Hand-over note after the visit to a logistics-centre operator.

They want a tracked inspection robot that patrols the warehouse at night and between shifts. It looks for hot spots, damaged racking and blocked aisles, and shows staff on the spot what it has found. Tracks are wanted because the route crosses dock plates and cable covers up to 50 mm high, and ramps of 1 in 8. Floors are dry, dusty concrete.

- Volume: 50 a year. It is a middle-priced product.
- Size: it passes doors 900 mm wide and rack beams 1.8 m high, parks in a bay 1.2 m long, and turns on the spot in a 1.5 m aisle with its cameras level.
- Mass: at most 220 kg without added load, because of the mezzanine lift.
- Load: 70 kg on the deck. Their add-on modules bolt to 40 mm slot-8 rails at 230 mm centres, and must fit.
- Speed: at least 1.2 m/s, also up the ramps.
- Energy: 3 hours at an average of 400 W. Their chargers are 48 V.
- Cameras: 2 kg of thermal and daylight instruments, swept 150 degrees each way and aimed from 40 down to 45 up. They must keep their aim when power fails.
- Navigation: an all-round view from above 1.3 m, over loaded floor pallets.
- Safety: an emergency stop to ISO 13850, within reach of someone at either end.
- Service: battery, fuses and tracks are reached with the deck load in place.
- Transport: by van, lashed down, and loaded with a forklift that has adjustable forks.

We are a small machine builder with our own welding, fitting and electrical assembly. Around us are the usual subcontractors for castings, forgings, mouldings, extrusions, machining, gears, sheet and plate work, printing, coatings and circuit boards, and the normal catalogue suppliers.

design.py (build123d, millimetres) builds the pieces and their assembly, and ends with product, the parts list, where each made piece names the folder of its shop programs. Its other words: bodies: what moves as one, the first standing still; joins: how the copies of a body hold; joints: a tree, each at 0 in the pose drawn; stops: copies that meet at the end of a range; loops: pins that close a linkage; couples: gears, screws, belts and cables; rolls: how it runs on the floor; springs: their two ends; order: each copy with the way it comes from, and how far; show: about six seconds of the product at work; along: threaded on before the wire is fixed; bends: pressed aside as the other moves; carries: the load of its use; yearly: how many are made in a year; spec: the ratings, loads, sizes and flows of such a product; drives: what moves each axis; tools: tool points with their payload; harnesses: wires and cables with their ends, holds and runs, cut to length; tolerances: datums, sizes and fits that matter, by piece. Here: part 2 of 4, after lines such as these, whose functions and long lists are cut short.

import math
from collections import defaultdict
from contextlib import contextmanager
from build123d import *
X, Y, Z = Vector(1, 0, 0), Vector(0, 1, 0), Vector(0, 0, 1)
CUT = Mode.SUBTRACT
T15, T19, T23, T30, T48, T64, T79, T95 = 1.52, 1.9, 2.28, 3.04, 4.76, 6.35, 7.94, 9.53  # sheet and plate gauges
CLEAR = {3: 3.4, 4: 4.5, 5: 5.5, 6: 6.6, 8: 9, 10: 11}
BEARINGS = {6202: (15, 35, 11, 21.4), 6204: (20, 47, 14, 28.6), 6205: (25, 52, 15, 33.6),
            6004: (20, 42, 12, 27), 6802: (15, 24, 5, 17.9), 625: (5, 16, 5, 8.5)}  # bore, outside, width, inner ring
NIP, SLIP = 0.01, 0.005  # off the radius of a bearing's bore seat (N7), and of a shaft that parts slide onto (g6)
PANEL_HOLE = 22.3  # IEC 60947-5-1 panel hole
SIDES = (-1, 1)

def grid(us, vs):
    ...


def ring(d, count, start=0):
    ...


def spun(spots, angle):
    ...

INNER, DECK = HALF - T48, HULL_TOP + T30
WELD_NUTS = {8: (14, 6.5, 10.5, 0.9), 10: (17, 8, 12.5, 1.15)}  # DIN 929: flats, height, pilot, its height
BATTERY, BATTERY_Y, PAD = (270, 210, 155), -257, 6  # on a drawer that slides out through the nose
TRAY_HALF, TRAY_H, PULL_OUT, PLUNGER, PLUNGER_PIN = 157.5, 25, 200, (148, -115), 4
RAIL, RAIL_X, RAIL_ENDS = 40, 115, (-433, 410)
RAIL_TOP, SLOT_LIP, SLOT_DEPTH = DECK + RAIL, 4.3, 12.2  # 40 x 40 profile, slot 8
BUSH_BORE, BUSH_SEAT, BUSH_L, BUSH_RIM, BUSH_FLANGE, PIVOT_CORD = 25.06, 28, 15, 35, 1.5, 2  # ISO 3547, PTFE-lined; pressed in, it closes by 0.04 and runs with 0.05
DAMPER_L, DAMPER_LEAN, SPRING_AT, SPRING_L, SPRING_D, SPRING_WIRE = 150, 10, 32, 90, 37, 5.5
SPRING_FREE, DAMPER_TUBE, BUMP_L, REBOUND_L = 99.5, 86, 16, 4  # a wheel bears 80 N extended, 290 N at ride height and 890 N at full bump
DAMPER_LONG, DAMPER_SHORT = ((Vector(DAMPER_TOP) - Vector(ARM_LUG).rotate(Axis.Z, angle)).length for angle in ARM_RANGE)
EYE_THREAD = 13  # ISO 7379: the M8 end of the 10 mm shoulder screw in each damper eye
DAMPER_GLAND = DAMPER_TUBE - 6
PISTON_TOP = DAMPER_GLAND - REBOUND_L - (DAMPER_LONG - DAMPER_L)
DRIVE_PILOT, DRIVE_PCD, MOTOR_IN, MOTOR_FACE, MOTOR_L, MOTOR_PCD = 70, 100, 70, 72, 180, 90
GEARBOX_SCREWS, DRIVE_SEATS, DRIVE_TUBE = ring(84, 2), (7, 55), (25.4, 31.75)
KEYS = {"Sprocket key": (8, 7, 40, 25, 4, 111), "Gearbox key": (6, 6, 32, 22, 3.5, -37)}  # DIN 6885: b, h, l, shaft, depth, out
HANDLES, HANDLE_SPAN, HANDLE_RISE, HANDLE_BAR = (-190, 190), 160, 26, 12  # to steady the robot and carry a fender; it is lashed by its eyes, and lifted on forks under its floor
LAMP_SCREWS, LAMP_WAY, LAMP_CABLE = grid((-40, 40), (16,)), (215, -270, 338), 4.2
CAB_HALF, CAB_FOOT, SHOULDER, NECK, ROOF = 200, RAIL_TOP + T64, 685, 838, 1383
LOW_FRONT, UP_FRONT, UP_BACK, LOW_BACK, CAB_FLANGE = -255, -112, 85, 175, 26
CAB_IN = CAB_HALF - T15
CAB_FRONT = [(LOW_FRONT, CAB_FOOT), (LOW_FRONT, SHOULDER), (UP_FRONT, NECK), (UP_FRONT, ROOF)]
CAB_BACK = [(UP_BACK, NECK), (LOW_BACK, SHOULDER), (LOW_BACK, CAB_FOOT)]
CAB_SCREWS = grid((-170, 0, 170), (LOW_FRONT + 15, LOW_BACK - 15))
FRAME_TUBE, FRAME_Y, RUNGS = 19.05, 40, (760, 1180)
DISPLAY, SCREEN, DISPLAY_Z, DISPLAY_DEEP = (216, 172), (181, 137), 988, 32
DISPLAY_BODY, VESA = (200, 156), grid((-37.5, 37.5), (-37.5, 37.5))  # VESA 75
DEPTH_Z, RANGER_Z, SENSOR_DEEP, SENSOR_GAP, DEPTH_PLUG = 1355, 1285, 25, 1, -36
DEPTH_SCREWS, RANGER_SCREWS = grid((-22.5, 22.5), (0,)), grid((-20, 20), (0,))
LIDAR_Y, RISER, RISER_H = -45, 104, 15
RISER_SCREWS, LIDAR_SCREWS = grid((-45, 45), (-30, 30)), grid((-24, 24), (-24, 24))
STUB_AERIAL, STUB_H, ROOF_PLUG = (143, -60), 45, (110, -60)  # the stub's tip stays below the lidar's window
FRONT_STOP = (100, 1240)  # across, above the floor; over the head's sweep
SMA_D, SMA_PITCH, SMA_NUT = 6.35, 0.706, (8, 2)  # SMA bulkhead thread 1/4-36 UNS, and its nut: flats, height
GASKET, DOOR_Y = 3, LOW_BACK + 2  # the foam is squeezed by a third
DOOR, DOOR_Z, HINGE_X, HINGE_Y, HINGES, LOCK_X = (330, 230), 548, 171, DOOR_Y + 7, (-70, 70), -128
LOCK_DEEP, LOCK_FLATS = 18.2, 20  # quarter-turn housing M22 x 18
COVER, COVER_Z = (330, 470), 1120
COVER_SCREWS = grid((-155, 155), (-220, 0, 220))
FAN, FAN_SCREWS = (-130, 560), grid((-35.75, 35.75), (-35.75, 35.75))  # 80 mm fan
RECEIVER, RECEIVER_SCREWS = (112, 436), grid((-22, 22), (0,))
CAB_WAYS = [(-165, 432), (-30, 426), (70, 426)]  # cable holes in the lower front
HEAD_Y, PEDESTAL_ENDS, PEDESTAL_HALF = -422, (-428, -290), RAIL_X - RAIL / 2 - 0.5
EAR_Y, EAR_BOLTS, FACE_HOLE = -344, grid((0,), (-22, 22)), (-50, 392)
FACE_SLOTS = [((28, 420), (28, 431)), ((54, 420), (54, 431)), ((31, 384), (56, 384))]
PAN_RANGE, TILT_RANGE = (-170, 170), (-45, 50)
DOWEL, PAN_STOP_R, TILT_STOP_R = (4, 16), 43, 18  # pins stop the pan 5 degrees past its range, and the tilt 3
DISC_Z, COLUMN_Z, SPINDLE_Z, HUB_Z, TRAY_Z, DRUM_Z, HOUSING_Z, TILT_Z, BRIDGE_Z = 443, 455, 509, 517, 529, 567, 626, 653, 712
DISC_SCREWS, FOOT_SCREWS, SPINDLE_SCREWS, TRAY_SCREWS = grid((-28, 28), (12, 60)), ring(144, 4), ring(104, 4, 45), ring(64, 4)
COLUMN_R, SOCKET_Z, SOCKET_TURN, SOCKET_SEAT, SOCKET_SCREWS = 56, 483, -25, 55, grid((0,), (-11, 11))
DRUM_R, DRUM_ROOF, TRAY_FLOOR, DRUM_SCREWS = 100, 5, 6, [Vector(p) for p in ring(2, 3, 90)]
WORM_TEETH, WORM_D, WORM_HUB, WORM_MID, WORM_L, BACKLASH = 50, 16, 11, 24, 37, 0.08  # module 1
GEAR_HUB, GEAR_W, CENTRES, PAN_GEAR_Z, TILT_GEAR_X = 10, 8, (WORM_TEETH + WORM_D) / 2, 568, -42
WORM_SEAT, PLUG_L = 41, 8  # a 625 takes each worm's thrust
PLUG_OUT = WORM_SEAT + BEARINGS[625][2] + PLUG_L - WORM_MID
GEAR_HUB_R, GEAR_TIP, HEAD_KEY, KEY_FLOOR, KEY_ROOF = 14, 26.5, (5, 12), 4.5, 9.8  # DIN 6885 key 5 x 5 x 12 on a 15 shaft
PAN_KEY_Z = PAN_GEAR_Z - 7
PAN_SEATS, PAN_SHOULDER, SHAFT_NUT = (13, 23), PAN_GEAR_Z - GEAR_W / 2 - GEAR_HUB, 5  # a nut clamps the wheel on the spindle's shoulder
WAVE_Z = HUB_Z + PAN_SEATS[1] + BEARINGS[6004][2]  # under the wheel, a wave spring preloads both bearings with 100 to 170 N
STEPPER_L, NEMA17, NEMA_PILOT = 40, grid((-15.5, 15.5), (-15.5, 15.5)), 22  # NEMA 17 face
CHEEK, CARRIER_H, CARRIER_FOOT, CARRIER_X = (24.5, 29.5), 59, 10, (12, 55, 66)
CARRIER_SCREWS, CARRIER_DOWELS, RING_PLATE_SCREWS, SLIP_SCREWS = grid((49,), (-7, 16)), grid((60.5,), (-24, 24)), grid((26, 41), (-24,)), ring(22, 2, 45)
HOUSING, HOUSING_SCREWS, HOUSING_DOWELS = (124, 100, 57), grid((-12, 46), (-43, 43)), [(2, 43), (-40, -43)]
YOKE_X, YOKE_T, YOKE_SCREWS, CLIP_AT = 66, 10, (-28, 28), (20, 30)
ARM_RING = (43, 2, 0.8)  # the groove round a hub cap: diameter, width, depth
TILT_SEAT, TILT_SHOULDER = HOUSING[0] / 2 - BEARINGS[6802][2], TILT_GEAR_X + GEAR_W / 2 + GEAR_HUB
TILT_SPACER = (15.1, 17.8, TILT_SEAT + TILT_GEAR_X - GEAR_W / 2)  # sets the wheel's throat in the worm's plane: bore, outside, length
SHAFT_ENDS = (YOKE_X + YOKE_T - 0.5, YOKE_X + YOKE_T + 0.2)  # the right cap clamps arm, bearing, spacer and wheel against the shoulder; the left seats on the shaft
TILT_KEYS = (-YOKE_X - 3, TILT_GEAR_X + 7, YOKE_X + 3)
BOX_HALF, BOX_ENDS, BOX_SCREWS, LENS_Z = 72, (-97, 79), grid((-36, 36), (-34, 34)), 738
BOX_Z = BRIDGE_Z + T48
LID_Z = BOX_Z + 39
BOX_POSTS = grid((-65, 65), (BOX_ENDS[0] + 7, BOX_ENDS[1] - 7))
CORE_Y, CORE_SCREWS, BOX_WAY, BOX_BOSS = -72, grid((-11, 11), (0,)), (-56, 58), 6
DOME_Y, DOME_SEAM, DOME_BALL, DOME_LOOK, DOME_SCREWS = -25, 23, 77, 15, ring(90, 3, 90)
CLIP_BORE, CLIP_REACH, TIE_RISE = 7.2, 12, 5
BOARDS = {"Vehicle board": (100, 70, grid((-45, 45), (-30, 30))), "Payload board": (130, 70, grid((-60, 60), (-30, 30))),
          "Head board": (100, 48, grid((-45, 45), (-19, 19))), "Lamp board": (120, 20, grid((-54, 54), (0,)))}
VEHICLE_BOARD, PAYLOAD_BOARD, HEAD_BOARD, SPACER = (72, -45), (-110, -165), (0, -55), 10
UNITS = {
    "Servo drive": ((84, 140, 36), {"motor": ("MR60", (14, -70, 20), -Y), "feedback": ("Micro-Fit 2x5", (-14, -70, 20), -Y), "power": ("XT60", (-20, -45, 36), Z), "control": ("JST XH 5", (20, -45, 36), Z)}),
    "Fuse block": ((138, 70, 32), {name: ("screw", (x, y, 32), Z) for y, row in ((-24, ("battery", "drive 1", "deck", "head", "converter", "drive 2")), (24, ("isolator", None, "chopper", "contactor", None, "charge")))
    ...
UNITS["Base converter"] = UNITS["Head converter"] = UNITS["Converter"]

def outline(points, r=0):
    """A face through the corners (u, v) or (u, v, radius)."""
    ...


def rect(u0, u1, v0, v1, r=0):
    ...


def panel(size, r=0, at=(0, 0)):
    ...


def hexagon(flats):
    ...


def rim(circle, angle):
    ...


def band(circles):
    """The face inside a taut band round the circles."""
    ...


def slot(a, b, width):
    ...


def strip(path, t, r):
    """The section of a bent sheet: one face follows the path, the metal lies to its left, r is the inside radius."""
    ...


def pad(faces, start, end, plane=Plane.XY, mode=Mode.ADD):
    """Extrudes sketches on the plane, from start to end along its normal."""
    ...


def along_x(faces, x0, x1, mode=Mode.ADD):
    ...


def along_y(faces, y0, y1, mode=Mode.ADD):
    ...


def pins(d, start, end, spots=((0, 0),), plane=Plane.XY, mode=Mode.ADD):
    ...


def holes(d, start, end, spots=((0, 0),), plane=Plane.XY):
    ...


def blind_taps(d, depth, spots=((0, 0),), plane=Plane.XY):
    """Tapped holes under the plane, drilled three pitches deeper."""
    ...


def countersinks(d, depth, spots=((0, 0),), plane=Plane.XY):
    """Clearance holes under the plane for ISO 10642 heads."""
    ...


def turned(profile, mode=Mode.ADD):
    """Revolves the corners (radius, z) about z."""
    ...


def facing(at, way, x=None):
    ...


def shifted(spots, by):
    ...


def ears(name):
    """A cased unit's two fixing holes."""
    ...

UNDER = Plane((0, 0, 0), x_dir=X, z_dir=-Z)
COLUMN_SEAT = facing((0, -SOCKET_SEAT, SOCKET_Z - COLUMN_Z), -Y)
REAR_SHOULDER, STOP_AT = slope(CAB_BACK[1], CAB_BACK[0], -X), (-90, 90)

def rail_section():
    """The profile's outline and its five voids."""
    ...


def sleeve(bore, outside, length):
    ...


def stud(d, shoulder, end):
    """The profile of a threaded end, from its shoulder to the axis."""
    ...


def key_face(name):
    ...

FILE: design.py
def make_cabinet_front():
    with BuildPart() as part:
        along_x(strip([(UP_BACK, ROOF), *CAB_FRONT[::-1], (LOW_FRONT + CAB_FLANGE, CAB_FOOT)], T15, 2), -CAB_IN, CAB_IN)
        windows = [panel((DISPLAY_BODY[0] + 2, DISPLAY_BODY[1] + 2), 3, (0, DISPLAY_Z)), slot((-34, DEPTH_Z), (34, DEPTH_Z), 18), panel((48, 28), 4, (0, RANGER_Z))]
        along_y(windows, UP_FRONT, UP_FRONT + T15, CUT)
        holes(20, -LOW_FRONT - T15, -LOW_FRONT, CAB_WAYS, Plane.XZ)
        holes(6.4, CAB_FOOT, CAB_FOOT + T15, CAB_SCREWS[::2])
        holes(CLEAR[4], ROOF - T15, ROOF, shifted(RISER_SCREWS, (0, LIDAR_Y)))
        holes(44, ROOF - T15, ROOF, [(0, LIDAR_Y)])
        holes(6.5, ROOF - T15, ROOF, [STUB_AERIAL, ROOF_PLUG])
        holes(PANEL_HOLE, -UP_FRONT - T15, -UP_FRONT, [FRONT_STOP], Plane.XZ)
    return part.part


def make_cabinet_back():
    with BuildPart() as part:
        along_x(strip([(LOW_BACK - CAB_FLANGE, CAB_FOOT), *CAB_BACK[::-1], (UP_BACK, ROOF - T15)], T15, 2), -CAB_IN, CAB_IN)
        along_y(panel((DOOR[0] - 30, DOOR[1] - 30), 8, (0, DOOR_Z)), LOW_BACK - T15, LOW_BACK, CUT)
        along_y(panel((COVER[0] - 44, COVER[1] - 24), 8, (0, COVER_Z)), UP_BACK - T15, UP_BACK, CUT)
        holes(5.4, -UP_BACK, T15 - UP_BACK, shifted(COVER_SCREWS, (0, COVER_Z)), Plane.XZ)
        holes(5, -LOW_BACK, T15 - LOW_BACK, [(HINGE_X + 15, DOOR_Z + z + k * 12) for z in HINGES for k in SIDES], Plane.XZ)
        holes(PANEL_HOLE, -T15, 0, [STOP_AT], REAR_SHOULDER)
        holes(6.4, CAB_FOOT, CAB_FOOT + T15, CAB_SCREWS[1::2])
    return part.part


def cabinet_side():
    return outline([*CAB_FRONT, (UP_BACK, ROOF, 1), *CAB_BACK], 3.5)


def make_right_cabinet_side():
    with BuildPart() as part:
        pad(cabinet_side(), 0, T15)
        holes(CLEAR[3], 0, T15, shifted(RECEIVER_SCREWS, RECEIVER))
        holes(22, 0, T15, [RECEIVER])
    return part.part


def make_left_cabinet_side():
    with BuildPart() as part:
        pad(cabinet_side(), 0, T15)
        holes(CLEAR[4], 0, T15, shifted(FAN_SCREWS, FAN))
        pad([Pos(*FAN) * slot((-math.sqrt(36 ** 2 - v * v), v), (math.sqrt(36 ** 2 - v * v), v), 5) for v in range(-32, 33, 8)], 0, T15, mode=CUT)
    return part.part


def frame_tube(length):
    with BuildPart() as part:
        pad(panel((FRAME_TUBE, FRAME_TUBE), 2.5), 0, length)
        pad(panel((FRAME_TUBE - 3, FRAME_TUBE - 3), 1), 0, length, mode=CUT)
        holes(4, 0, FRAME_TUBE, [(0, 30)], Plane.XZ)  # vent for welding
    return part.part


def make_frame_upright():
    return frame_tube(940)


def make_frame_rung():
    return frame_tube(2 * (CAB_IN - FRAME_TUBE))


def hat(half, deep):
    """The section of a bracket that stands off the front wall."""
    return strip([(-half - 22, 0), (-half, 0), (-half, deep), (half, deep), (half, 0), (half + 22, 0)], T15, 2)


def make_display_bracket():
    with BuildPart() as part:
        pad(hat(135, DISPLAY_DEEP), -48, 48)
        holes(5, -DISPLAY_DEEP - T15, -DISPLAY_DEEP, VESA, Plane.XZ)
    return part.part


def make_sensor_bracket():
    low, deep = RANGER_Z - DEPTH_Z, SENSOR_DEEP + SENSOR_GAP
    with BuildPart() as part:
        pad(hat(55, deep), low - 18, 16)
        holes(CLEAR[3], -deep - T15, -deep, DEPTH_SCREWS + shifted(RANGER_SCREWS, (0, low)), Plane.XZ)
        along_y([panel((17, 13), 3, at) for at in ((DEPTH_PLUG, 0), (0, low))], deep, deep + T15, CUT)
    return part.part


def make_display_frame():
    with BuildPart() as part:
        pad(panel((254, 188), 5), 0, T48)
        pad(panel((DISPLAY_BODY[0] + 1, DISPLAY_BODY[1] + 1), 3), 0, T48, mode=CUT)
    return part.part


def vents(rows):
    return [slot((x - 25, v), (x + 25, v), 5) for x in (-66, 0, 66) for v in rows]


def make_door():
    with BuildPart() as part:
        along_y(panel(DOOR, 6), 0, T19)
        along_y(vents(range(-80, -30, 11)), 0, T19, CUT)
        along_y(Pos(LOCK_X, 0) * (Face(Wire.make_circle(PANEL_HOLE / 2)) & panel((LOCK_FLATS + 0.3, 30))), 0, T19, CUT)
        holes(CLEAR[4], -T19, 0, [(HINGE_X - 30, z + k * 12) for z in HINGES for k in SIDES], Plane.XZ)
    return part.part


def make_door_gasket():
    with BuildPart() as part:
        pad(panel((DOOR[0] - 8, DOOR[1] - 8), 10), 0, GASKET)
        pad(panel((DOOR[0] - 20, DOOR[1] - 20), 4), 0, GASKET, mode=CUT)
    return part.part


def make_lock_cam():  # its wings catch the door 4 mm ajar and draw it onto the gasket
    crank, (y, z) = DOOR_Y - LOW_BACK + T19 + T15 - LOCK_DEEP, spun([(10, 0)], 25)[0]
    with BuildPart() as part:
        along_y(strip([(-24, crank), (-17.5, crank), (-17.5, 0), (9, 0)], T19, 2), -7, 7)
        along_x(strip([(-9 - y, crank + z), (-9, crank), (9, crank), (9 + y, crank + z)], T19, 2), -38, -24)
        pad(panel((6.2, 6.2)), 0, T19, mode=CUT)
    return part.part


def make_hinge_strip():  # backs the wall behind the hinges, and is tapped for them
    with BuildPart() as part:
        pad(rect(HINGE_X - 15, CAB_IN, -110, 110, 2), 0, T48)
        holes(4, 0, T48, [(HINGE_X + 15, z + k * 12) for z in HINGES for k in SIDES])
    return part.part


def make_rear_cover():
    with BuildPart() as part:
        along_y(panel(COVER, 6), 0, T19)
        along_y(vents(range(140, 190, 11)), 0, T19, CUT)
        holes(5, -T19, 0, COVER_SCREWS, Plane.XZ)
    return part.part


def make_lidar_riser():
    with BuildPart() as part:
        pad(panel((RISER, RISER), 6), 0, RISER_H - 3)
        pins(92, RISER_H - 3, RISER_H)
        holes(25, 0, RISER_H)
        holes(4, 0, RISER_H, RISER_SCREWS)
        holes(CLEAR[4], 0, RISER_H, LIDAR_SCREWS)
        holes(8, 0, 5, LIDAR_SCREWS)
    return part.part


# ---------------------------------------------------------------- Head

def make_pedestal():
    w = PEDESTAL_HALF
    with BuildPart() as part:
        along_y(strip([(w, DECK + 2), (w, DISC_Z), (-w, DISC_Z), (-w, DECK + 2)], T48, 6), *PEDESTAL_ENDS)
        holes(CLEAR[6], DISC_Z - T48, DISC_Z, shifted(DISC_SCREWS, (0, HEAD_Y)))
        along_x(slot((-410, RAIL_TOP + 5), (-392, RAIL_TOP + 5), 18), -w, T48 - w, CUT)  # way for the camera cables
    return part.part


def make_pedestal_ear():  # lies on a rail, where a key reaches its screws from above
    with BuildPart() as part:
        pad(outline([(PEDESTAL_HALF - RAIL_X, -35), (16, -35, 8), (16, 35, 8), (PEDESTAL_HALF - RAIL_X, 35)]), 0, T64)
        holes(CLEAR[8], 0, T64, EAR_BOLTS)
    return part.part


def make_pedestal_face():
    w = PEDESTAL_HALF - 0.5
    with BuildPart() as part:
        pad(outline([(-w, DECK + 2), (-27, DECK + 2), (-27, 404), (23, 404), (23, DECK + 2), (w, DECK + 2), (w, DISC_Z - 1, 10), (-w, DISC_Z - 1, 10)], 2), 0, T30)
        holes(CLEAR[3], 0, T30, grid((75,), (380, 424)))
        holes(20, 0, T30, [(75, 406)])
        holes(7, 0, T30, [FACE_HOLE])
        pad([slot(a, b, 3.5) for a, b in FACE_SLOTS], 0, T30, mode=CUT)
    return part.part


def make_adapter_disc():
    h = COLUMN_Z - DISC_Z
    with BuildPart() as part:
        turned([(0, 0), (81, 0), (82, 1), (82, h - 1), (81, h), (0, h)])
        holes(6, 0, h, DISC_SCREWS + FOOT_SCREWS)
    return part.part


def socket_flange(more=0):
    return slot((0, -8), (0, 8), 16 + 2 * more)


def make_pan_column():
    h = SPINDLE_Z - COLUMN_Z
    with BuildPart() as part:
        turned([(44, 0), (82, 0), (82, 6), (COLUMN_R, 6), (COLUMN_R, h - 8), (63, h - 8), (63, h), (30.5, h), (30, h - 0.5), (30, h - 12), (44, h - 12)])
        holes(CLEAR[6], 0, 6, spun(FOOT_SCREWS, -SOCKET_TURN))
        blind_taps(5, 10, spun(SPINDLE_SCREWS, -SOCKET_TURN), Plane.XY.offset(h))
        pad(socket_flange(0.5), 0, 2, COLUMN_SEAT, CUT)
        holes(13, -14, 0, plane=COLUMN_SEAT)
        holes(3, -14, 0, SOCKET_SCREWS, COLUMN_SEAT)
    return part.part


def head_key_face(z0=0, z1=0):
    """The outline of a head key, or of the way in which its middle can lie from z0 to z1."""
    b, l = HEAD_KEY
    return slot((0, z0 - (l - b) / 2), (0, z1 + (l - b) / 2), b)


def hub_keyway(z0, z1, screw_z, outside):
    """A keyway on +x, and the M5 hole of the set screw that clamps its key."""
    pad(rect(0, KEY_ROOF, -HEAD_KEY[0] / 2, HEAD_KEY[0] / 2), z0, z1, mode=CUT)
    holes(5, KEY_ROOF - 1, outside, [(0, screw_z)], Plane.YZ)


def spindle_steps():
    """Heights on the spindle: the bearings' shoulder, the wheel's shoulder, the nut's face and the tip."""
    gear = PAN_SHOULDER - SPINDLE_Z
    return HUB_Z + PAN_SEATS[0] - BEARINGS[6004][2] - SPINDLE_Z, gear, gear + GEAR_HUB + GEAR_W, gear + GEAR_HUB + GEAR_W + SHAFT_NUT + 0.5


def make_pan_spindle():  # its tip is M15 x 1
    seat, gear, nut, tip = spindle_steps()
    with BuildPart() as part:
        turned([(2.5, -3), (29.5, -3), (29.93, -2.5), (29.93, 0), (63, 0), (63, 6), (62, 7), (13, 7), (13, seat), (10 - SLIP, seat), (10 - SLIP, gear - 0.3), (9.7, gear), (7.49, gear),
                (7.49, nut - 2.5), (6.7, nut - 2.5), (6.7, nut - 0.5), (7.5, nut - 0.5), (7.5, tip - 0.7), (6.8, tip), (4, tip), (4, tip - 8.5), (2.5, tip - 9.4)])
        holes(CLEAR[5], 0, 7, SPINDLE_SCREWS)
        holes(DOWEL[0], 0, 7, [(PAN_STOP_R, 0)])
        along_x(Pos(0, PAN_KEY_Z - SPINDLE_Z) * head_key_face(), KEY_FLOOR, 9, CUT)
    return part.part


def make_pan_hub():
    neck, seat, (low, high) = TRAY_Z - HUB_Z, 21 - NIP, PAN_SEATS
    with BuildPart() as part:
        turned([(21.5, 0), (37.5, 0), (38, 0.5), (38, neck), (25.98, neck), (25.98, 34.5), (25.5, 35), (21.5, 35), (seat, 34.5), (seat, high), (18.5, high), (18.5, low), (seat, low), (seat, 0.5)])
        holes(4, 0, neck, TRAY_SCREWS)
    return part.part


def make_pan_tray():
    h = DRUM_Z - TRAY_Z
    with BuildPart() as part:
        turned([(26.5, 0), (DRUM_R - 1, 0), (DRUM_R, 1), (DRUM_R, h - 0.5), (DRUM_R - 0.5, h), (96.5, h), (96, h - 0.5), (96, TRAY_FLOOR), (26, TRAY_FLOOR), (26, 0.5)])
        holes(CLEAR[4], 0, TRAY_FLOOR, TRAY_SCREWS)
        holes(4, 0, TRAY_FLOOR, CARRIER_SCREWS)
        holes(DOWEL[0], 0, TRAY_FLOOR, CARRIER_DOWELS + [(0, -PAN_STOP_R)])
        holes(3, 0, TRAY_FLOOR, shifted(BOARDS["Head board"][2], HEAD_BOARD))
        for way in DRUM_SCREWS:
            countersinks(3, 5, plane=facing(way * DRUM_R + Z * (h - 6), way))
    return part.part


def make_pan_drum():
    h = HOUSING_Z - DRUM_Z
    with BuildPart() as part:
        turned([(92, -11), (95.4, -11), (95.95, -10.5), (95.95, 0), (98, 0), (98, h, 7), (0, h), (0, h - DRUM_ROOF), (92, h - DRUM_ROOF, 2)])
        holes(NEMA_PILOT, h - DRUM_ROOF, h, [(TILT_GEAR_X, CENTRES)])
        holes(DOWEL[0], h - DRUM_ROOF, h, HOUSING_DOWELS)
        countersinks(3, DRUM_ROOF, shifted(NEMA17, (TILT_GEAR_X, CENTRES)), Plane.XY.offset(h))
        holes(CLEAR[4], h - DRUM_ROOF, h, HOUSING_SCREWS)
        for way in DRUM_SCREWS:
            holes(3, 91, 97, plane=facing((0, 0, -6), way))
    return part.part


def make_ring_plate():  # carries the slip ring
    with BuildPart() as part:
        pad(band([(0, 0, 17), *((*p, 5) for p in RING_PLATE_SCREWS)]), 0, T23)
        holes(13.5, 0, T23)
        holes(4.2, 0, T23, SLIP_SCREWS)
        holes(3.8, 0, T23, RING_PLATE_SCREWS)
    return part.part


def worm_groove():
    """Root radius, and the groove's width at the root."""
    return WORM_D / 2 - 1.25, math.pi / 2 - 2.5 * math.tan(math.radians(20)) + 0.05


def worm_blank():
    with BuildPart() as part:
        turned([(2.8, 0), (6.5, 0), (6.5, WORM_HUB), (WORM_D / 2 + 1, WORM_HUB + 3), (WORM_D / 2 + 1, WORM_L - 3), (6.5, WORM_L), (3.5, WORM_L, 0.8), (3.5, WORM_SEAT),
                (2.5 - SLIP, WORM_SEAT), (2.5 - SLIP, WORM_SEAT + 3.7), *stud(4, WORM_SEAT + 3.7, WORM_SEAT + 10.7), (0, 24.4), (2.4, 23), (2.4, 22), (2.5, 22), (2.5, 0.3)])
    return part.part


def make_worm():  # one start, right-handed, hardened and polished; it runs in grease
    root, width = worm_groove()
    flank = 2.5 * math.tan(math.radians(20))
    section = Plane.XZ.location * outline([(root, -width / 2), (root + 2.5, -width / 2 - flank), (root + 2.5, width / 2 + flank), (root, width / 2)])
    turn = Solid.sweep(section, Wire([Edge.make_helix(math.pi, math.pi, WORM_D / 2)]), is_frenet=True)
    blank = worm_blank()
    with BuildPart() as part:
        add(blank)
        for k in range(-6, 5):
            add(Pos(Z=WORM_MID + (k + 0.5) * math.pi) * turn, mode=CUT)
        holes(3, -7, 0, [(0, 5)], Plane.YZ)
    return part.part


def thrust_seat(plane):
    """The seat for a worm's bearing under the plane, behind an M18 x 1 thread."""
    for d, depth in ((18, PLUG_L + 0.5), (16, PLUG_L + 5), (13.5, PLUG_L + 7)):
        holes(d, -depth, 0, plane=plane)


def make_worm_carrier():  # one piece holds the pan motor's pilot and the worm's bearing in line
    (inner, step, outer), axis = CARRIER_X, PAN_GEAR_Z - TRAY_Z - TRAY_FLOOR
    face = facing((CENTRES, CHEEK[1], axis), Y)
    with BuildPart() as part:
        pad(rect(inner, outer, -PLUG_OUT, CHEEK[1], 1), 0, CARRIER_H)
        holes(2 * GEAR_TIP + 1.5, 0, CARRIER_H)
        pad([rect(0, outer, PLUG_L + 7 - PLUG_OUT, CHEEK[0]), rect(step, outer, -PLUG_OUT, CHEEK[1])], CARRIER_FOOT, CARRIER_H, mode=CUT)
        thrust_seat(facing((CENTRES, -PLUG_OUT, axis), -Y))
        holes(NEMA_PILOT, CHEEK[0] - CHEEK[1], 0, plane=face)
        holes(CLEAR[3], CHEEK[0] - CHEEK[1], 0, NEMA17, face)
        holes(6, -PLUG_OUT - CHEEK[1], -CHEEK[1], NEMA17, face)  # for the key
        holes(CLEAR[4], 0, CARRIER_FOOT, CARRIER_SCREWS)
        holes(DOWEL[0], 0, CARRIER_FOOT, CARRIER_DOWELS)
        pad(slot((0, 0), TRAY_SCREWS[0], 17), 0, CARRIER_FOOT, mode=CUT)  # clears a screw of the tray
        blind_taps(3, 7, RING_PLATE_SCREWS, Plane.XY.offset(CARRIER_H))
    return part.part


def make_bearing_plug():  # M18 x 1
    with BuildPart() as part:
        turned([(6.5, 0), (7.75, 0), (7.75, 1.5), (8.4, 1.5), (9, 2.1), (9, PLUG_L), (0, PLUG_L), (0, 6.5), (5, 6.5), (5, 0.5), (6.5, 0.5)])
        holes(2, PLUG_L - 3, PLUG_L, ring(13.4, 2))  # for a pin spanner
    return part.part


def gear_face(z):
    """The wheel's section at z from its middle, as the worm generates it, with a tooth on +x."""
    def flank(r, s):
        def reach(a):
            radius = math.hypot(CENTRES - r * math.cos(a), z)
            thread = s * (math.pi / 4 + BACKLASH / 2 + (WORM_D / 2 - radius) * math.tan(math.radians(20))) + math.asin(z / radius) / 2
            return s * (a - (r * math.sin(a) - thread) / (WORM_TEETH / 2))
        return s * max(reach(k / 200) for k in range(-70, 71))
    root, tip = CENTRES - math.sqrt((WORM_D / 2 + 1.25) ** 2 - z * z), min(CENTRES - math.sqrt((WORM_D / 2 - 1) ** 2 - z * z), GEAR_TIP)
    gap = [[(r, flank(r, s)) for r in (root, (root + tip) / 2, tip)[::s]] for s in SIDES]
    flanks = [[rim((0, 0, r), a + (k + 0.5) * math.tau / WORM_TEETH) for r, a in side] for k in range(WORM_TEETH) for side in gap]
    return Face(Wire([e for k, f in enumerate(flanks) for e in (Edge.make_line(flanks[k - 1][2], f[0]), Edge.make_three_point_arc(*f))]))


def make_worm_wheel():  # bought, throated: it bears on the worm along a line, at 210 MPa under 4 N m
    top = GEAR_HUB + GEAR_W
    with BuildPart() as part:
        loft([Pos(Z=top - GEAR_W / 2 + z) * gear_face(z) for z in (-GEAR_W / 2, 0, GEAR_W / 2)])
        turned([(0, 0), (GEAR_HUB_R - 1, 0), (GEAR_HUB_R, 1), (GEAR_HUB_R, GEAR_HUB), (0, GEAR_HUB)])
        turned([(0, 0), (8, 0), (7.5, 0.5), (7.5, top), (0, top)], CUT)
        hub_keyway(0, top, GEAR_HUB / 2, GEAR_HUB_R)
    return part.part


def housing_rooms():
    x = HOUSING[0] / 2 - 8
    return {"room for the shaft": (rect(-x, x, -36, 36, 10), 41.5), "room for the worm": (rect(-x, -31, -30, 46, 10), 42), "room for the wheel": (rect(-x, -31, -22.5, 22.5, 8.5), HOUSING[2] - 3)}


def stop_groove():
    """The arc in which an arm's stop pin runs, in side view about the tilt axis."""
    a, b = TILT_RANGE[0] - 1.5, TILT_RANGE[1] + 1.5
    arc = Edge.make_three_point_arc(*(rim((0, 0, TILT_STOP_R), math.radians(90 - turn)) for turn in (a, 0, b)))
    return Face(Wire([arc]).offset_2d(DOWEL[0] / 2 + 0.5))


def make_tilt_housing():
    w, l, h = HOUSING
    axis = [(0, TILT_Z - HOUSING_Z)]
    with BuildPart() as part:
        pad(panel(HOUSING, 14), 0, h)
        fillet(part.edges().group_by(Axis.Z)[-1], 8)
        pad(panel((56, 110)), h - 13, h, mode=CUT)  # trough between the two shoulders
        for room, depth in housing_rooms().values():
            pad(room, 0, depth, mode=CUT)
        holes(21, -w / 2, w / 2, axis, Plane.YZ)
        holes(24 - NIP, w / 2 - 5, w / 2, axis, Plane.YZ)
        holes(24 - NIP, -w / 2, 5 - w / 2, axis, Plane.YZ)
        blind_taps(4, 9, HOUSING_SCREWS, UNDER)
        holes(DOWEL[0], 0, DOWEL[1] - DRUM_ROOF + 1, HOUSING_DOWELS)
        holes(DOWEL[0] - 0.2, 0, DOWEL[1] - DRUM_ROOF + 3, HOUSING_DOWELS)
        for x in (-w / 2, w / 2 - 4):
            along_x(Pos(*axis[0]) * stop_groove(), x, x + 4, CUT)
        thrust_seat(Plane((TILT_GEAR_X, CENTRES, h)))
        holes(4, -l / 2, 5 - l / 2, [(TILT_GEAR_X, TILT_Z - HOUSING_Z - WORM_MID + 5)], Plane.XZ)  # way to the worm's set screw
    return part.part


def tilt_keyways():
    right, wheel, left = TILT_KEYS
    return [head_key_face(right - 6, right), head_key_face(wheel, wheel), head_key_face(left, left + 6)]


def make_tilt_shaft():
    (right, left), r, body = SHAFT_ENDS, 7.5 - SLIP, 9.25
    with BuildPart() as part:
        turned([(0, -right), (7, -right), (r, 0.5 - right), (r, TILT_SHOULDER), (body, TILT_SHOULDER), (body, TILT_SEAT - 2), (body - 1, TILT_SEAT - 1), (r, TILT_SEAT - 1), (r, left - 0.5), (7, left), (0, left)])
        along_x(tilt_keyways(), KEY_FLOOR, 9, CUT)
        blind_taps(5, 11, plane=Plane.XY.offset(left))
        blind_taps(5, 11, plane=UNDER.offset(right))
    return part.part


def make_tilt_spacer():
    return sleeve(*TILT_SPACER)


def make_tilt_arm():
    """Its x points down, and its z to the housing."""
    top, (d, w, deep) = TILT_Z - BRIDGE_Z, ARM_RING
    with BuildPart() as part:
        pad(band([(0, 0, 24), (-30, 25, 20), (top + 2, 43, 2), (top + 2, -43, 2), (-30, -25, 20)]), -YOKE_T, 0)
        pins(17.5, 0, YOKE_X - HOUSING[0] / 2)
        revolve(Plane.XZ.location * rect((d - w) / 2, (d + w) / 2, -YOKE_T, deep - YOKE_T), Axis.Z, mode=CUT)
        holes(15, -YOKE_T, 5)
        hub_keyway(-YOKE_T, 5, -YOKE_T / 2, 25)
        holes(4, -YOKE_T, 0, spun([CLIP_AT], 90))
        holes(DOWEL[0], -YOKE_T, 0, [(-TILT_STOP_R, 0)])
        blind_taps(4, 9, grid(YOKE_SCREWS, (-YOKE_T / 2,)), facing((top, 0, 0), -X))
    return part.part


def make_hub_cap():
    with BuildPart() as part:
        turned([(0, 0), (16, 0), (16, 3), (15, 4), (0, 4)])
        countersinks(5, 4, plane=Plane.XY.offset(4))
    return part.part


def make_bridge():
    with BuildPart() as part:
        pad(panel((2 * (YOKE_X + YOKE_T), 90), 3), 0, T48)
        countersinks(4, T48, grid((-YOKE_X - YOKE_T / 2, YOKE_X + YOKE_T / 2), YOKE_SCREWS), Plane.XY.offset(T48))
        holes(4, 0, T48, BOX_SCREWS)
    return part.part


def make_sensor_box():
    h, (front, back) = LID_Z - BOX_Z, BOX_ENDS
    with BuildPart() as part:
        pad(rect(-BOX_HALF, BOX_HALF, front, back, 4), 0, h)
        pad(rect(3 - BOX_HALF, BOX_HALF - 3, front + 3, back - 3, 1), 3, h, mode=CUT)
        pad([panel((12, 12), 2, p) for p in BOX_POSTS], 3, h)
        pins(14, 3, BOX_BOSS, BOX_SCREWS)
        pad(panel((36, 30), 3, (0, CORE_Y)), 3, LENS_Z - 16 - BOX_Z)
        holes(4.8, 0, BOX_BOSS, BOX_SCREWS)
        holes(4, h - 8, h, BOX_POSTS)
        holes(3.8, 0, 6, shifted(CORE_SCREWS, (0, CORE_Y)))
        pad(panel((18, 22), 6, BOX_WAY), 0, 3, mode=CUT)
        holes(26, -front - 3, -front, [(0, LENS_Z - BOX_Z)], Plane.XZ)
    return part.part


def make_box_lid():
    with BuildPart() as part:
        pad(rect(-BOX_HALF, BOX_HALF, *BOX_ENDS, 4), 0, T30)
        holes(3.8, 0, T30, BOX_POSTS)
        holes(CLEAR[4], 0, T30, shifted(DOME_SCREWS, (0, DOME_Y)))
        holes(30, 0, T30, [(0, DOME_Y)])
    return part.part


def board(name):
    *size, spots = BOARDS[name]
    with BuildPart() as part:
        pad(panel(size, 2), 0, 1.6)
        holes(3.2, 0, 1.6, spots)
    return part.part


def make_vehicle_board():
    return board("Vehicle board")


def make_payload_board():
    return board("Payload board")


def make_head_board():
    return board("Head board")


def make_lamp_board():
    return board("Lamp board")


# ---------------------------------------------------------------- Standard parts

STANDARDS = {"Cap screw": "ISO4762", "Button screw": "ISO7380", "Countersunk screw": "ISO10642", "Hex bolt": "ISO4017", "Set screw": "ISO4026", "Tapping screw": "TAPPING",
             "Lock nut": "ISO10511", "Thin nut": "ISO4035", "Washer": "ISO7089", "Clinch nut": "CLINCH", "Clinch stud": "STUD", "Insert": "INSERT"}
FLATS = {4: 7, 5: 8, 6: 10, 8: 13, 12: 18, 16: 24}


def make_standard(name):
    kind, size = name.rsplit(" ", 1)
    d, length = (float(v) for v in (size.lstrip("M") + "x0").split("x")[:2])
    r = d / 2
    shank = [(r, 0), (r, 0.4 - length), (r - 0.4, -length), (0, -length)]
    with BuildPart() as part:
        if kind == "Cap screw":
            head = {3: 5.5, 4: 7, 5: 8.5, 6: 10, 8: 13, 10: 16}[d] / 2
            turned([(0, d), (0.9 * head, d), (head, 0.9 * d), (head, 0)] + shank)
            pad(hexagon({3: 2.5, 4: 3, 5: 4, 6: 5, 8: 6, 10: 8}[d]), 0.45 * d, d, mode=CUT)
        elif kind in ("Button screw", "Tapping screw"):
            head, high = {2.9: 5.5, 3: 5.7, 4: 7.6, 5: 9.5, 6: 10.5, 8: 14}[d] / 2, 0.55 * d if kind == "Button screw" else 2.4
            turned([(0, high), (0.45 * head, high), (0.9 * head, 0.4 * high), (head, 0.15 * high), (head, 0)] + shank)
            pad(hexagon(0.6 * d), 0.3 * high, high, mode=CUT)
        elif kind == "Countersunk screw":
            turned([(0, 0), (1.12 * d, 0), (r, -0.62 * d)] + shank[1:])
            pad(hexagon(0.6 * d), -0.44 * d, 0, mode=CUT)
        elif kind == "Hex bolt":
            turned([(0, 0)] + shank)
            pad(hexagon(FLATS[d]), 0, 5.3)
        elif kind == "Set screw":
            turned([(0, 0)] + shank)
            pad(hexagon(r), -r, 0, mode=CUT)
        elif kind == "Lock nut":
            high, top = {4: (3.2, 5), 5: (4.7, 6.2), 12: (10.8, 14.4), 16: (14.8, 19.6)}[d]
            pad(hexagon(FLATS[d]), 0, high)
            turned([(0, high), (0.47 * FLATS[d], high), (0.4 * FLATS[d], top), (0, top)])
            holes(d, 0, 2 * d)
        elif kind == "Thin nut":
            pad(hexagon(FLATS[d]), 0, r)
            holes(d, 0, r)
        elif kind == "Washer":
            edge, t = (4.5, 0.8) if d == 4 else (d, 1.6)
            turned([(r + 0.2, 0), (edge, 0), (edge, t), (r + 0.2, t)])
        elif kind == "Clinch stud":
            pins(d, 0, length)
        elif kind == "Clinch nut":
            neck, body, high = {3: (2.1, 3.15, 1.5), 4: (2.7, 3.95, 2), 5: (3.2, 4.35, 2)}[d]
            turned([(r, -0.9), (neck, -0.9), (neck, 0), (body, 0), (body, high), (r, high)])
        else:
            turned([(r, 0), (r + 0.5, 0), (r + 0.5, -length), (r, -length)])
    return part.part


def make_bearing(number, which):
    bore, outside, width, race = BEARINGS[number]
    r, skin = (race / 2, bore / 2) if which == "inner" else (race / 2 + 0.05, outside / 2)
    balls = [(r, width / 2 - 2), (r + 2, width / 2), (r, width / 2 + 2)] if number == 6004 else []  # the preloaded pair's ball track
    with BuildPart() as part:
        turned([(skin, 0), (r, 0), *balls, (r, width), (skin, width)])
    return part.part


def make_circlip():  # DIN 471
    shaft, groove, t = 25, 23.9, 1.2
    with BuildPart() as part:
        pins(groove + 6, 0, t)
        holes(groove, 0, t)
        pad(rect(0, shaft, -1, 1), 0, t, mode=CUT)
    return part.part


def make_key(name):
    with BuildPart() as part:
        along_x(key_face(name), 0, KEYS[name][1])
    return part.part


def make_flanged_bush():
    bore, skin = BUSH_BORE / 2, BUSH_SEAT / 2 + 0.02
    with BuildPart() as part:
        turned([(bore, -BUSH_L), (skin - 0.4, -BUSH_L), (skin, 0.8 - BUSH_L), (skin, 0), (BUSH_RIM / 2, 0), (BUSH_RIM / 2, BUSH_FLANGE), (bore + 1, BUSH_FLANGE), (bore, BUSH_FLANGE - 1)])
    return part.part

def make_pivot_seal():  # an O-ring round a bush's flange, squeezed by a fifth; fitted with grease
    with BuildPart() as part:
        Torus((BUSH_RIM + PIVOT_CORD) / 2, PIVOT_CORD / 2)
    return part.part


def make_shaft_seal():
    with BuildPart() as part:
        turned([(26, 0), (26, 7), (18, 7), (16, 3), (16, 2), (18, 1), (20, 5), (24, 5), (24, 0)])
    return part.part


def make_shoulder_screw():  # ISO 7379
    with BuildPart() as part:
        turned([(0, -EYE_THREAD), (4, -EYE_THREAD), (4, 0), (4.98, 0), (4.98, 16), (8, 16), (8, 23), (0, 23)])
        pad(hexagon(5), 19, 23, mode=CUT)
    return part.part


def make_head_key():
    with BuildPart() as part:
        along_x(head_key_face(), KEY_FLOOR, KEY_FLOOR + HEAD_KEY[0])
    return part.part


def make_dowel():  # ISO 2338
    r, l = DOWEL[0] / 2, DOWEL[1]
    with BuildPart() as part:
        turned([(0, 0), (r - 0.4, 0), (r, 0.4), (r, l - 0.4), (r - 0.4, l), (0, l)])
    return part.part


def make_weld_nut(d):  # DIN 929
    flats, high, pilot, deep = WELD_NUTS[d]
    with BuildPart() as part:
        pad(hexagon(flats), 0, high)
        pins(pilot, -deep, 0)
        holes(d, -deep, high)
    return part.part


def make_lashing_eye():  # DIN 580 M10
    with BuildPart() as part:
        turned([(0, -17), (4.4, -17), (5, -16.4), (5, 0), (12.5, 0), (12.5, 3), (8, 8), (0, 8)])
        add(Solid.make_torus(17.5, 4.9, Plane.YZ.shift_origin((0, 0, 22.5))))
    return part.part


def make_shaft_nut():  # DIN 981 KM 2
    with BuildPart() as part:
        turned([(7.5, 0), (10.5, 0), (12.5, 1.2), (12.5, SHAFT_NUT), (7.5, SHAFT_NUT)])
        pad([panel((4, 4), 0, p) for p in ring(25, 4)], 0, SHAFT_NUT, mode=CUT)
    return part.part


def make_wave_spring():
    bite = 0.1
    rise = PAN_SHOULDER - WAVE_Z - 1 + 2 * bite
    rims = [Edge.make_spline([Vector(x, y, rise * (1 + math.cos(k * math.pi / 6)) / 2 - bite) for k, (x, y) in enumerate(ring(d, 36))], periodic=True) for d in (20.5, 26)]
    wave = Face.make_surface_from_curves(*rims)
    with BuildPart() as part:
        add(Solid.extrude(wave, Z))
    return part.part


def make_cable_gland():  # M12 x 1.5, drawn shut on the lamp's cable
    with BuildPart() as part:
        turned([(0, -8), (6, -8), (6, 5.5), (8.4, 5.5), (8.4, 16), (6, 22), (0, 22)])
        pad(hexagon(15), 0, 3.5)
        holes(7, -8, 12)
        holes(LAMP_CABLE, 12, 22)
    return part.part


def make_plunger_body():
    with BuildPart() as part:
        pins(8, -3.5, 0)
        pad(hexagon(10), 0, 16)
        holes(PLUNGER_PIN + 0.05, -3.5, 16)
    return part.part


def make_plunger_pin():  # sprung down; lifted by 5, it lets the drawer come right out
    with BuildPart() as part:
        turned([(0, -8.5), (PLUNGER_PIN / 2, -8.5), (PLUNGER_PIN / 2, 16), (5, 16), (5, 25), (8, 27), (8, 31, 2), (0, 31)])
    return part.part


def make_wedge_lock_washer():
    return sleeve(8.7, 13.5, 2.5)


def make_slot_nut():
    with BuildPart() as part:
        along_x(outline([(-9.5, 0), (-9.5, -3), (-5.5, -7), (5.5, -7), (9.5, -3), (9.5, 0)]), -10, 10)
        holes(8, -7, 0)
    return part.part


def make_small_slot_nut():
    with BuildPart() as part:
        along_x(outline([(-9.5, 0), (-9.5, -3), (-5.5, -7), (5.5, -7), (9.5, -3), (9.5, 0)]), -7, 7)
        holes(4, -7, 0)
    return part.part


def make_rail_cap():
    with BuildPart() as part:
        pad(panel((RAIL, RAIL), 2), 0, 3)
        pad([panel((5.04, 5.04), 0.5, tuple(outline(v).center())) for v in rail_section()[1][1:]], -6, 0)
    return part.part


def make_board_spacer():
    with BuildPart() as part:
        pad(hexagon(5.5), 0, SPACER)
        pins(3, -4.5, 0)
        holes(3, SPACER - 7, SPACER)
    return part.part


def make_panel_nut():
    with BuildPart() as part:
        pad(hexagon(27), 0, 4)
        holes(22, 0, 4)
    return part.part


def make_grommet(wall):
    with BuildPart() as part:
        turned([(7, 2), (12, 2, 1), (12, 0), (10, 0), (10, -wall), (10.8, -wall), (9.5, -wall - 3), (7, -wall - 3)])
    return part.part


def make_cable_clip():
    """A P-clip: the screw at the origin, the loop along y."""
    r = CLIP_BORE / 2 + 1.5
    with BuildPart() as part:
        pad(rect(-5, CLIP_REACH, -5, 5), 0, 2)
        pins(2 * r, -5, 5, [(CLIP_REACH, r + 0.5)], Plane.XZ)
        holes(CLIP_BORE, -5, 5, [(CLIP_REACH, r + 0.5)], Plane.XZ)
        holes(CLEAR[4], 0, 2)
    return part.part


# ---------------------------------------------------------------- Bought units

MOUTHS = {"MR60": (19, 8), "XT60": (16, 9), "SB50": (36, 16), "HDMI": (15, 6), "USB-A": (13, 6), "USB-C": (9, 4), "RJ45": (14, 12), "SMA": (5, 5), "push-pull": (11, 11),
          "screw": (20, 8), "pluggable": (11, 9), "JST": (15, 6), "Micro-Fit": (16, 7), "barrel": (7, 7)}


def socket(plug, at, way):
    """The raised shroud of a unit's socket."""
    w, h = MOUTHS[plug.split()[0]]
    pad(panel((w + 2, h + 2), 1), 0, 3, facing(at, way))
    pad(panel((w, h)), 1, 3, facing(at, way), CUT)


def make_unit(name):
    (w, l, h), sockets = UNITS[name]
    with BuildPart() as part:
        pad(panel((w, l + 24), 3), 0, 3.5)
        pad(panel((w, l), 3), 3.5, h)
        if name in ("Servo drive", "Brake chopper", "Converter", "Computer"):
            ribs = (-18, 18) if name == "Computer" else (-20, l / 2 - 6)
            pad([rect(x - 2, x + 2, *ribs) for x in range(8 - w // 2, w // 2 - 5, 8)], h - 6, h, mode=CUT)
        if name == "Fuse block":
            pad([panel((5, 19), 1, (x, 0)) for x in range(-54, 55, 18)], h, h + 6)
        holes(CLEAR[4], 0, 3.5, ears(name))
        for plug, at, way in sockets.values():
            socket(plug, at, way)
    return part.part


SOCKETS = {name: unit[1] for name, unit in UNITS.items()} | {
    "Battery": {"out": ("SB50", (-80, -BATTERY[1] / 2 - 20, 135), -X)},
    "Track motor": {"motor": ("MR60", (14, 0, -MOTOR_L), -Z), "feedback": ("Micro-Fit 2x5", (-14, 0, -MOTOR_L), -Z)},
    "Stepper": {"lead": ("JST PH 8", (0, -21, -32), -Y)},
    "Display": {"hdmi": ("HDMI", (-75, -62, -DISPLAY_DEEP), -Z), "power": ("Micro-Fit 2x1", (-30, -62, -DISPLAY_DEEP), -Z)},
    "Depth camera": {"usb": ("USB-C", (DEPTH_PLUG, 0, 3 - SENSOR_DEEP), -Z)},
    "Range sensor": {"usb": ("USB-C", (0, 0, 3 - SENSOR_DEEP), -Z)},
    "Inertial sensor": {"usb": ("USB-C", (0, 4, 0), -Z)},
    "Receiver": {"lead": ("JST XH 3", (0, 0, 0), -Z)},
    "Lidar base": {"lead": ("push-pull 8", (0, 0, 0), -Z)},
}


def sockets_of(name):
    for plug, at, way in SOCKETS[name].values():
        socket(plug, at, way)


def make_battery():
    with BuildPart() as part:
        pad(panel(BATTERY), 0, BATTERY[2])
        fillet(part.edges(), 4)
        pad(rect(-80, -32, -BATTERY[1] / 2 - 40, 0, 3), 122, 148)  # terminal box with the main fuse
        sockets_of("Battery")
    return part.part


GEARBOX_INPUT = Plane((MOTOR_FACE, 0, -MOTOR_IN), x_dir=Z, z_dir=X)


def make_gearbox():
    with BuildPart() as part:
        pad(panel((96, 96), 10), -120, -T48)
        pad(panel((82, 82), 6), -26, 0, GEARBOX_INPUT)
        holes(DRIVE_PILOT, -10.5, -T48)
        holes(40.2, -100.2, -T48)
        holes(30.2, -55, 0, plane=GEARBOX_INPUT)
        holes(70, -4, 0, plane=GEARBOX_INPUT)
        holes(8, -T48 - 16, -T48, ring(DRIVE_PCD, 4, 45))
        holes(6, -T48 - 12, -T48, GEARBOX_SCREWS)
        holes(6, -14, 0, ring(MOTOR_PCD, 4, 45), GEARBOX_INPUT)
    return part.part


def make_gearbox_output():
    with BuildPart() as part:
        pins(40, -100, -13)
        turned([(0, -62), (11, -62), (11, -14), (12, -13), (0, -13)], CUT)
        pad(rect(0, 13.8, -3, 3), -62, -13, mode=CUT)
    return part.part


def make_gearbox_input():
    with BuildPart() as part:
        pins(30, 5, 51)
        holes(19, 5, 35)
        pad(rect(0, 12.3, -3, 3), 5, 35, mode=CUT)
    return part.part


def make_track_motor():  # 80 mm servo flange: 70 spigot, 90 bolt circle, 19 shaft
    with BuildPart() as part:
        pad(panel((80, 80), 5), -135, 0)
        pad([panel((30, 30), 6, p) for p in grid((-40, 40), (-40, 40))], -135, -10, mode=CUT)
        pins(76, -MOTOR_L, -135)  # brake and encoder cap
        pins(69.96, 0, 3)
        holes(25.2, -120.2, 3)
        holes(CLEAR[6], -10, 0, ring(MOTOR_PCD, 4, 45))
        sockets_of("Track motor")
    return part.part


def make_track_rotor():
    with BuildPart() as part:
        turned([(0, -120), (12.5, -120), (12.5, 3), (9.5, 3), (9.5, 34), (8.5, 35), (0, 35)])
        pad(rect(0, 12, -3, 3), 8, 32)
    return part.part


def damper_eye(z):
    pins(16, -7.5, 7.5, [(0, z)], Plane.YZ)  # 21.9 over its corners: the preload ring passes
    holes(10, -8, 8, [(0, z)], Plane.YZ)


def make_damper_body():
    with BuildPart() as part:
        floor = PISTON_TOP - 6 - (DAMPER_L - DAMPER_SHORT)
        turned([(0, 5.2), (6, 5.2), (6, 15), (12, 15), (12, DAMPER_TUBE), (4.05, DAMPER_TUBE), (4.05, DAMPER_GLAND), (9, DAMPER_GLAND), (9, floor), (0, floor)])
        damper_eye(0)
    return part.part


def make_damper_rod():
    seat, top = SPRING_AT + SPRING_L, PISTON_TOP
    with BuildPart() as part:
        turned([(0, top - 6), (8.95, top - 6), (8.95, top), (4, top), (4, seat - 4), (12.5, seat - 4), (12.5, seat), (18.5, seat), (18.5, seat + 4), (6, seat + 8), (6, DAMPER_L - 5.2), (0, DAMPER_L - 5.2)])
        damper_eye(DAMPER_L)
    return part.part


def make_bump_rubber():
    foot = SPRING_AT + SPRING_L - 4
    with BuildPart() as part:
        turned([(4, foot - BUMP_L), (8, foot - BUMP_L), (10.5, foot - 6), (10.5, foot), (4, foot)])
    return part.part


def make_rebound_rubber():
    with BuildPart() as part:
        turned([(4, PISTON_TOP), (8, PISTON_TOP), (8, PISTON_TOP + REBOUND_L), (4, PISTON_TOP + REBOUND_L)])
    return part.part


def make_tie_mount():
    with BuildPart() as part:
        pad(panel((19, 19), 2), 0, 1.2)
        pad(panel((5, 10)), 1.2, TIE_RISE)
        pad(panel((5, 6)), 1.2, TIE_RISE - 1.4, mode=CUT)
    return part.part


def make_handle_foot():
    with BuildPart() as part:
        along_x(outline([(-11, 0), (11, 0), (9, HANDLE_RISE + 8, 6), (-9, HANDLE_RISE + 8, 6)]), -12, 12)
        holes(HANDLE_BAR, -8, 12, [(0, HANDLE_RISE)], Plane.YZ)
        holes(6, 0, 10)
    return part.part


def make_handle_bar():
    with BuildPart() as part:
        pins(HANDLE_BAR, -HANDLE_SPAN / 2 - 8, HANDLE_SPAN / 2 + 8, [(0, HANDLE_RISE)], Plane.YZ)
    return part.part


def panel_barrel(deep, flange, high):
    """An M22 barrel behind the panel, and its flange in front."""
    turned([(0, -deep), (11, -deep), (11, 0), (flange / 2, 0), (flange / 2, high - 1), (flange / 2 - 1, high), (0, high)])


def make_isolator():
    with BuildPart() as part:
        panel_barrel(36, 40, 8)
        pad(slot((-16, 0), (16, 0), 9), 8, 24)
    return part.part


def make_charge_socket():
    with BuildPart() as part:
        panel_barrel(18, 30, 3)
        pins(20, 3, 14)
        holes(16, 12, 14)
    return part.part


def make_deck_socket():  # mounted from below: with its nut off, it stays in the hull when the deck is lifted
    with BuildPart() as part:
        panel_barrel(18, 30, 3)
        pins(20, 3, 14)
        holes(16, -18, -16)
    return part.part


def make_stop_switch():
    with BuildPart() as part:
        panel_barrel(40, 56, 3)
        pins(28, 3, 14)
        holes(16, 6, 14)
    return part.part


def make_stop_button():
    with BuildPart() as part:
        turned([(0, 6), (8, 6), (8, 20), (20, 20), (20, 32, 6), (0, 33)])
    return part.part


def make_lock_barrel():
    with BuildPart() as part:
        panel_barrel(LOCK_DEEP - 0.2, 28, 12)
        pad([panel((4, 30), 0, (s * (LOCK_FLATS / 2 + 2), 0)) for s in SIDES], -LOCK_DEEP, 0, mode=CUT)
        holes(14.2, -LOCK_DEEP, 12)
        holes(20.2, 8, 12)
    return part.part


def make_lock_knob():
    with BuildPart() as part:
        turned([(0, -LOCK_DEEP), (7, -LOCK_DEEP), (7, 8.1), (10, 8.1), (10, 13), (0, 13)])
        pad(slot((-12, 0), (12, 0), 6), 13, 26)
        pad(panel((6, 6), 0.5), -LOCK_DEEP - 1.7, -LOCK_DEEP)
        holes(4, -LOCK_DEEP - 1.7, -10)
    return part.part


def make_frame_leaf():
    with BuildPart() as part:
        pad(rect(0, 24, LOW_BACK - HINGE_Y, 0), -20, 20)
        pins(10, -20, 20)
        holes(10.4, -10.1, 10.1)
        pins(5, -20, 20)
        countersinks(4, HINGE_Y - LOW_BACK, grid((15,), (-12, 12)), facing((0, 0, 0), Y))
    return part.part


def make_door_leaf():
    with BuildPart() as part:
        pad(rect(-38, 0, DOOR_Y + T19 - HINGE_Y, 0), -20, 20)
        holes(10.4, -20, 20)
        pins(10, -10, 10)
        pad(rect(-8, -3, -4, 0), -10, 10)
        holes(5, -10, 10)
        holes(4, 0, 7, grid((-30,), (-12, 12)), Plane.XZ)
    return part.part


def make_fan():
    with BuildPart() as part:
        pad(panel((80, 80), 4), 0, 25)
        holes(76, 0, 25)
        pad([panel((78, 4)), panel((4, 78))], 22, 25)
        pins(32, 21, 25)
        pins(8, 8, 21)
        holes(4, 0, 10, FAN_SCREWS)
    return part.part


def make_fan_rotor():
    blade = Solid.extrude(Plane.YZ.offset(12).location * outline([(-8, 3), (-6.5, 3), (8, 19), (6.5, 19)]), (24, 0, 0))
    with BuildPart() as part:
        pins(32, 2, 20.8)
        add([Rot(Z=360 * k / 7) * blade for k in range(7)])
        holes(8.1, 7.9, 21)
    return part.part


DISPLAY_SEAT = T15 + T48 + 0.6


def make_display():
    with BuildPart() as part:
        pad(panel(DISPLAY, 8), DISPLAY_SEAT, DISPLAY_SEAT + 4)
        chamfer(part.edges().group_by(Axis.Z)[-1], 1)
        pad(panel(DISPLAY_BODY, 4), -DISPLAY_DEEP, DISPLAY_SEAT)
        pad(panel(SCREEN), DISPLAY_SEAT + 2, DISPLAY_SEAT + 4, mode=CUT)
        holes(4, -DISPLAY_DEEP, 8 - DISPLAY_DEEP, VESA)
        sockets_of("Display")
    return part.part


def make_screen():
    with BuildPart() as part:
        pad(panel(SCREEN), DISPLAY_SEAT + 2, DISPLAY_SEAT + 3.2)
    return part.part


def make_depth_camera():
    with BuildPart() as part:
        pad(slot((-32.5, 0), (32.5, 0), 25), -SENSOR_DEEP, 0)
        holes(9, -1, 0, grid((-32, -16, 18, 33), (0,)))
        holes(3, -SENSOR_DEEP, 6 - SENSOR_DEEP, DEPTH_SCREWS)
        sockets_of("Depth camera")
    return part.part


def make_range_sensor():
    with BuildPart() as part:
        pad(panel((54, 32), 4), -SENSOR_DEEP, 0)
        holes(14, -1.5, 0, grid((-11, 11), (0,)))
        holes(3, -SENSOR_DEEP, 6 - SENSOR_DEEP, RANGER_SCREWS)
        sockets_of("Range sensor")
    return part.part


def make_inertial_sensor():
    with BuildPart() as part:
        pad(panel((32, 74), 2), 0, 18)
        holes(3, 0, 7, grid((0,), (-22, 22)))
        sockets_of("Inertial sensor")
    return part.part


def lidar_flutes(r, z0, z1):
    pad([Rot(Z=15 * k) * rect(r, 50, -2.5, 2.5) for k in range(24)], z0, z1, mode=CUT)


def make_lidar_base():
    with BuildPart() as part:
        turned([(0, 0), (45, 0), (45, 8), (41, 32), (41, 39), (0, 39)])
        lidar_flutes(38, 8, 32)
        holes(4, 0, 8, LIDAR_SCREWS)
        sockets_of("Lidar base")
    return part.part


def make_lidar_window():
    with BuildPart() as part:
        turned([(0, 39), (39.5, 39), (38, 69), (0, 69)])
    return part.part


def make_lidar_cap():
    with BuildPart() as part:
        turned([(0, 69), (40.5, 69), (40.5, 93, 2), (0, 93)])
        lidar_flutes(27, 82, 93)
    return part.part


def make_stub_aerial():
    with BuildPart() as part:
        turned([(0, -10), (SMA_D / 2 - 0.5, -10), (SMA_D / 2, -9.5), (SMA_D / 2, 0), (12, 0), (12, 5), (6, 12), (5, STUB_H), (0, STUB_H)])
    return part.part


def make_sma_nut():
    flats, high = SMA_NUT
    with BuildPart() as part:
        pad(hexagon(flats), 0, high)
        holes(SMA_D, 0, high)
    return part.part


def make_roof_plug():
    with BuildPart() as part:
        turned([(0, -8), (3, -8), (3, 0), (14, 0), (13, 9, 3), (0, 9)])
    return part.part


def make_receiver():
    """Its x runs forward along the cabinet, y up and z outward."""
    with BuildPart() as part:
        pad(panel((60, 40), 5), 0, 24)
        for root, tip, r in (((22, 17, 12), (-150, -20, 172), 3), ((24, 0, 12), (122, 24, 7), 4.5)):
            way = Vector(tip) - Vector(root)
            add(Solid.make_cone(r, r - 1, way.length, Plane(root, z_dir=way)))
        holes(3, 0, 6, RECEIVER_SCREWS)
        sockets_of("Receiver")
    return part.part


def make_stepper():
    with BuildPart() as part:
        pad(panel((42, 42)), -STEPPER_L, 0)
        chamfer(part.edges().filter_by(Axis.Z), 3.5)
        pins(28, -STEPPER_L - 8, -STEPPER_L)  # encoder
        pins(NEMA_PILOT - 0.03, 0, 2)
        holes(5.1, -30.1, 2)
        holes(3, -6, 0, NEMA17)
        sockets_of("Stepper")
    return part.part


def make_stepper_shaft():
    with BuildPart() as part:
        pins(5, -30, 24)
        pad(rect(-3, -2, -3, 3), 4, 24, mode=CUT)
    return part.part


def make_slip_ring():
    with BuildPart() as part:
        turned([(0, -18), (6.25, -18), (6.25, 0), (14.5, 0), (14.5, 2), (0, 2)])
        holes(8.1, -18, -8)
        holes(CLEAR[3], 0, 2, SLIP_SCREWS)
    return part.part


def make_slip_ring_rotor():
    with BuildPart() as part:
        pins(7.9, -25, -8.1)
    return part.part


def make_head_socket():  # soldered outside the column, then pushed in without turning
    with BuildPart() as part:
        pins(12, -14, 0)
        pad(socket_flange(), 0, 3)
        pins(8, 3, 12)
        holes(CLEAR[3], 0, 3, SOCKET_SCREWS)
    return part.part


def make_thermal_core():
    with BuildPart() as part:
        pad(panel((36, 40), 2), -16, 16)
        holes(25, 10, 20, plane=Plane.XZ)
        holes(3, -16, -10, CORE_SCREWS)
    return part.part


def make_thermal_lens():
    with BuildPart() as part:
        turned([(0, -15), (12.5, -15), (12.5, 0.3), (17, 0.3), (17, 6), (16, 7), (13, 7), (11, 3), (0, 4.5)])
    return part.part


def make_dome_base():
    with BuildPart() as part:
        turned([(0, 0), (65, 0), (64, 8), (56, DOME_SEAM - 1, 4), (15, DOME_SEAM - 1), (15, DOME_SEAM + 2), (0, DOME_SEAM + 2)])
        holes(4, 0, 8, DOME_SCREWS)
        holes(6, 57, 70, plane=facing((0, 0, 10), Vector(0, -1).rotate(Axis.Z, 28)))  # microphone
        pad(slot((-10, 0), (10, 0), 2.5), 57, 70, facing((0, 0, 11), Vector(0, -1).rotate(Axis.Z, -55)), CUT)  # card slot
    return part.part


def make_dome_turret():
    with BuildPart() as part:
        turned([(15.1, DOME_SEAM), (60, DOME_SEAM, 5), (61, 55, 150), (56, 92, 25), (44, 108), (15.1, 108)])
        add(Pos(Z=DOME_BALL) * Solid.make_sphere(52.3), mode=CUT)
        along_y(band([(0, DOME_BALL + 4, 40), (0, 150, 46)]), -70, 10, CUT)
        holes(10.2, -55, 55, [(0, DOME_BALL)], Plane.YZ)
        for s in SIDES:
            holes(4, 57, 63, plane=facing((0, -6, 55), X * s))  # screw well
    return part.part


def make_dome_ball():
    with BuildPart() as part:
        Sphere(51.5)
        pad(panel((110, 110)), 33, 60, mode=CUT)
        pins(10, -54.8, 54.8, plane=Plane.YZ)
    return part.part


def make_dome_face():
    with BuildPart() as part:
        turned([(0, 33), (39, 33), (36, 37), (22, 42, 20), (12, 42), (10, 39), (0, 40)])
        pad(panel((80, 72)), 33, 45, mode=Mode.INTERSECT)
        holes(9, 37, 45, [(0, -26)])  # light sensor
    return part.part


# ---------------------------------------------------------------- Places, bodies, joints and order of assembly
# Screws in tapped holes go in with medium thread lock, and stop pins with retaining compound. Clinch nuts are pressed in after coating, clinch studs before.

places, tie_seats, bodies = defaultdict(list), defaultdict(list), defaultdict(list, hull=[])
joins, joints, stops, loops, couples, springs, bends, drives, order = [], [], [], [], [], [], [], [], []
benches = [order]
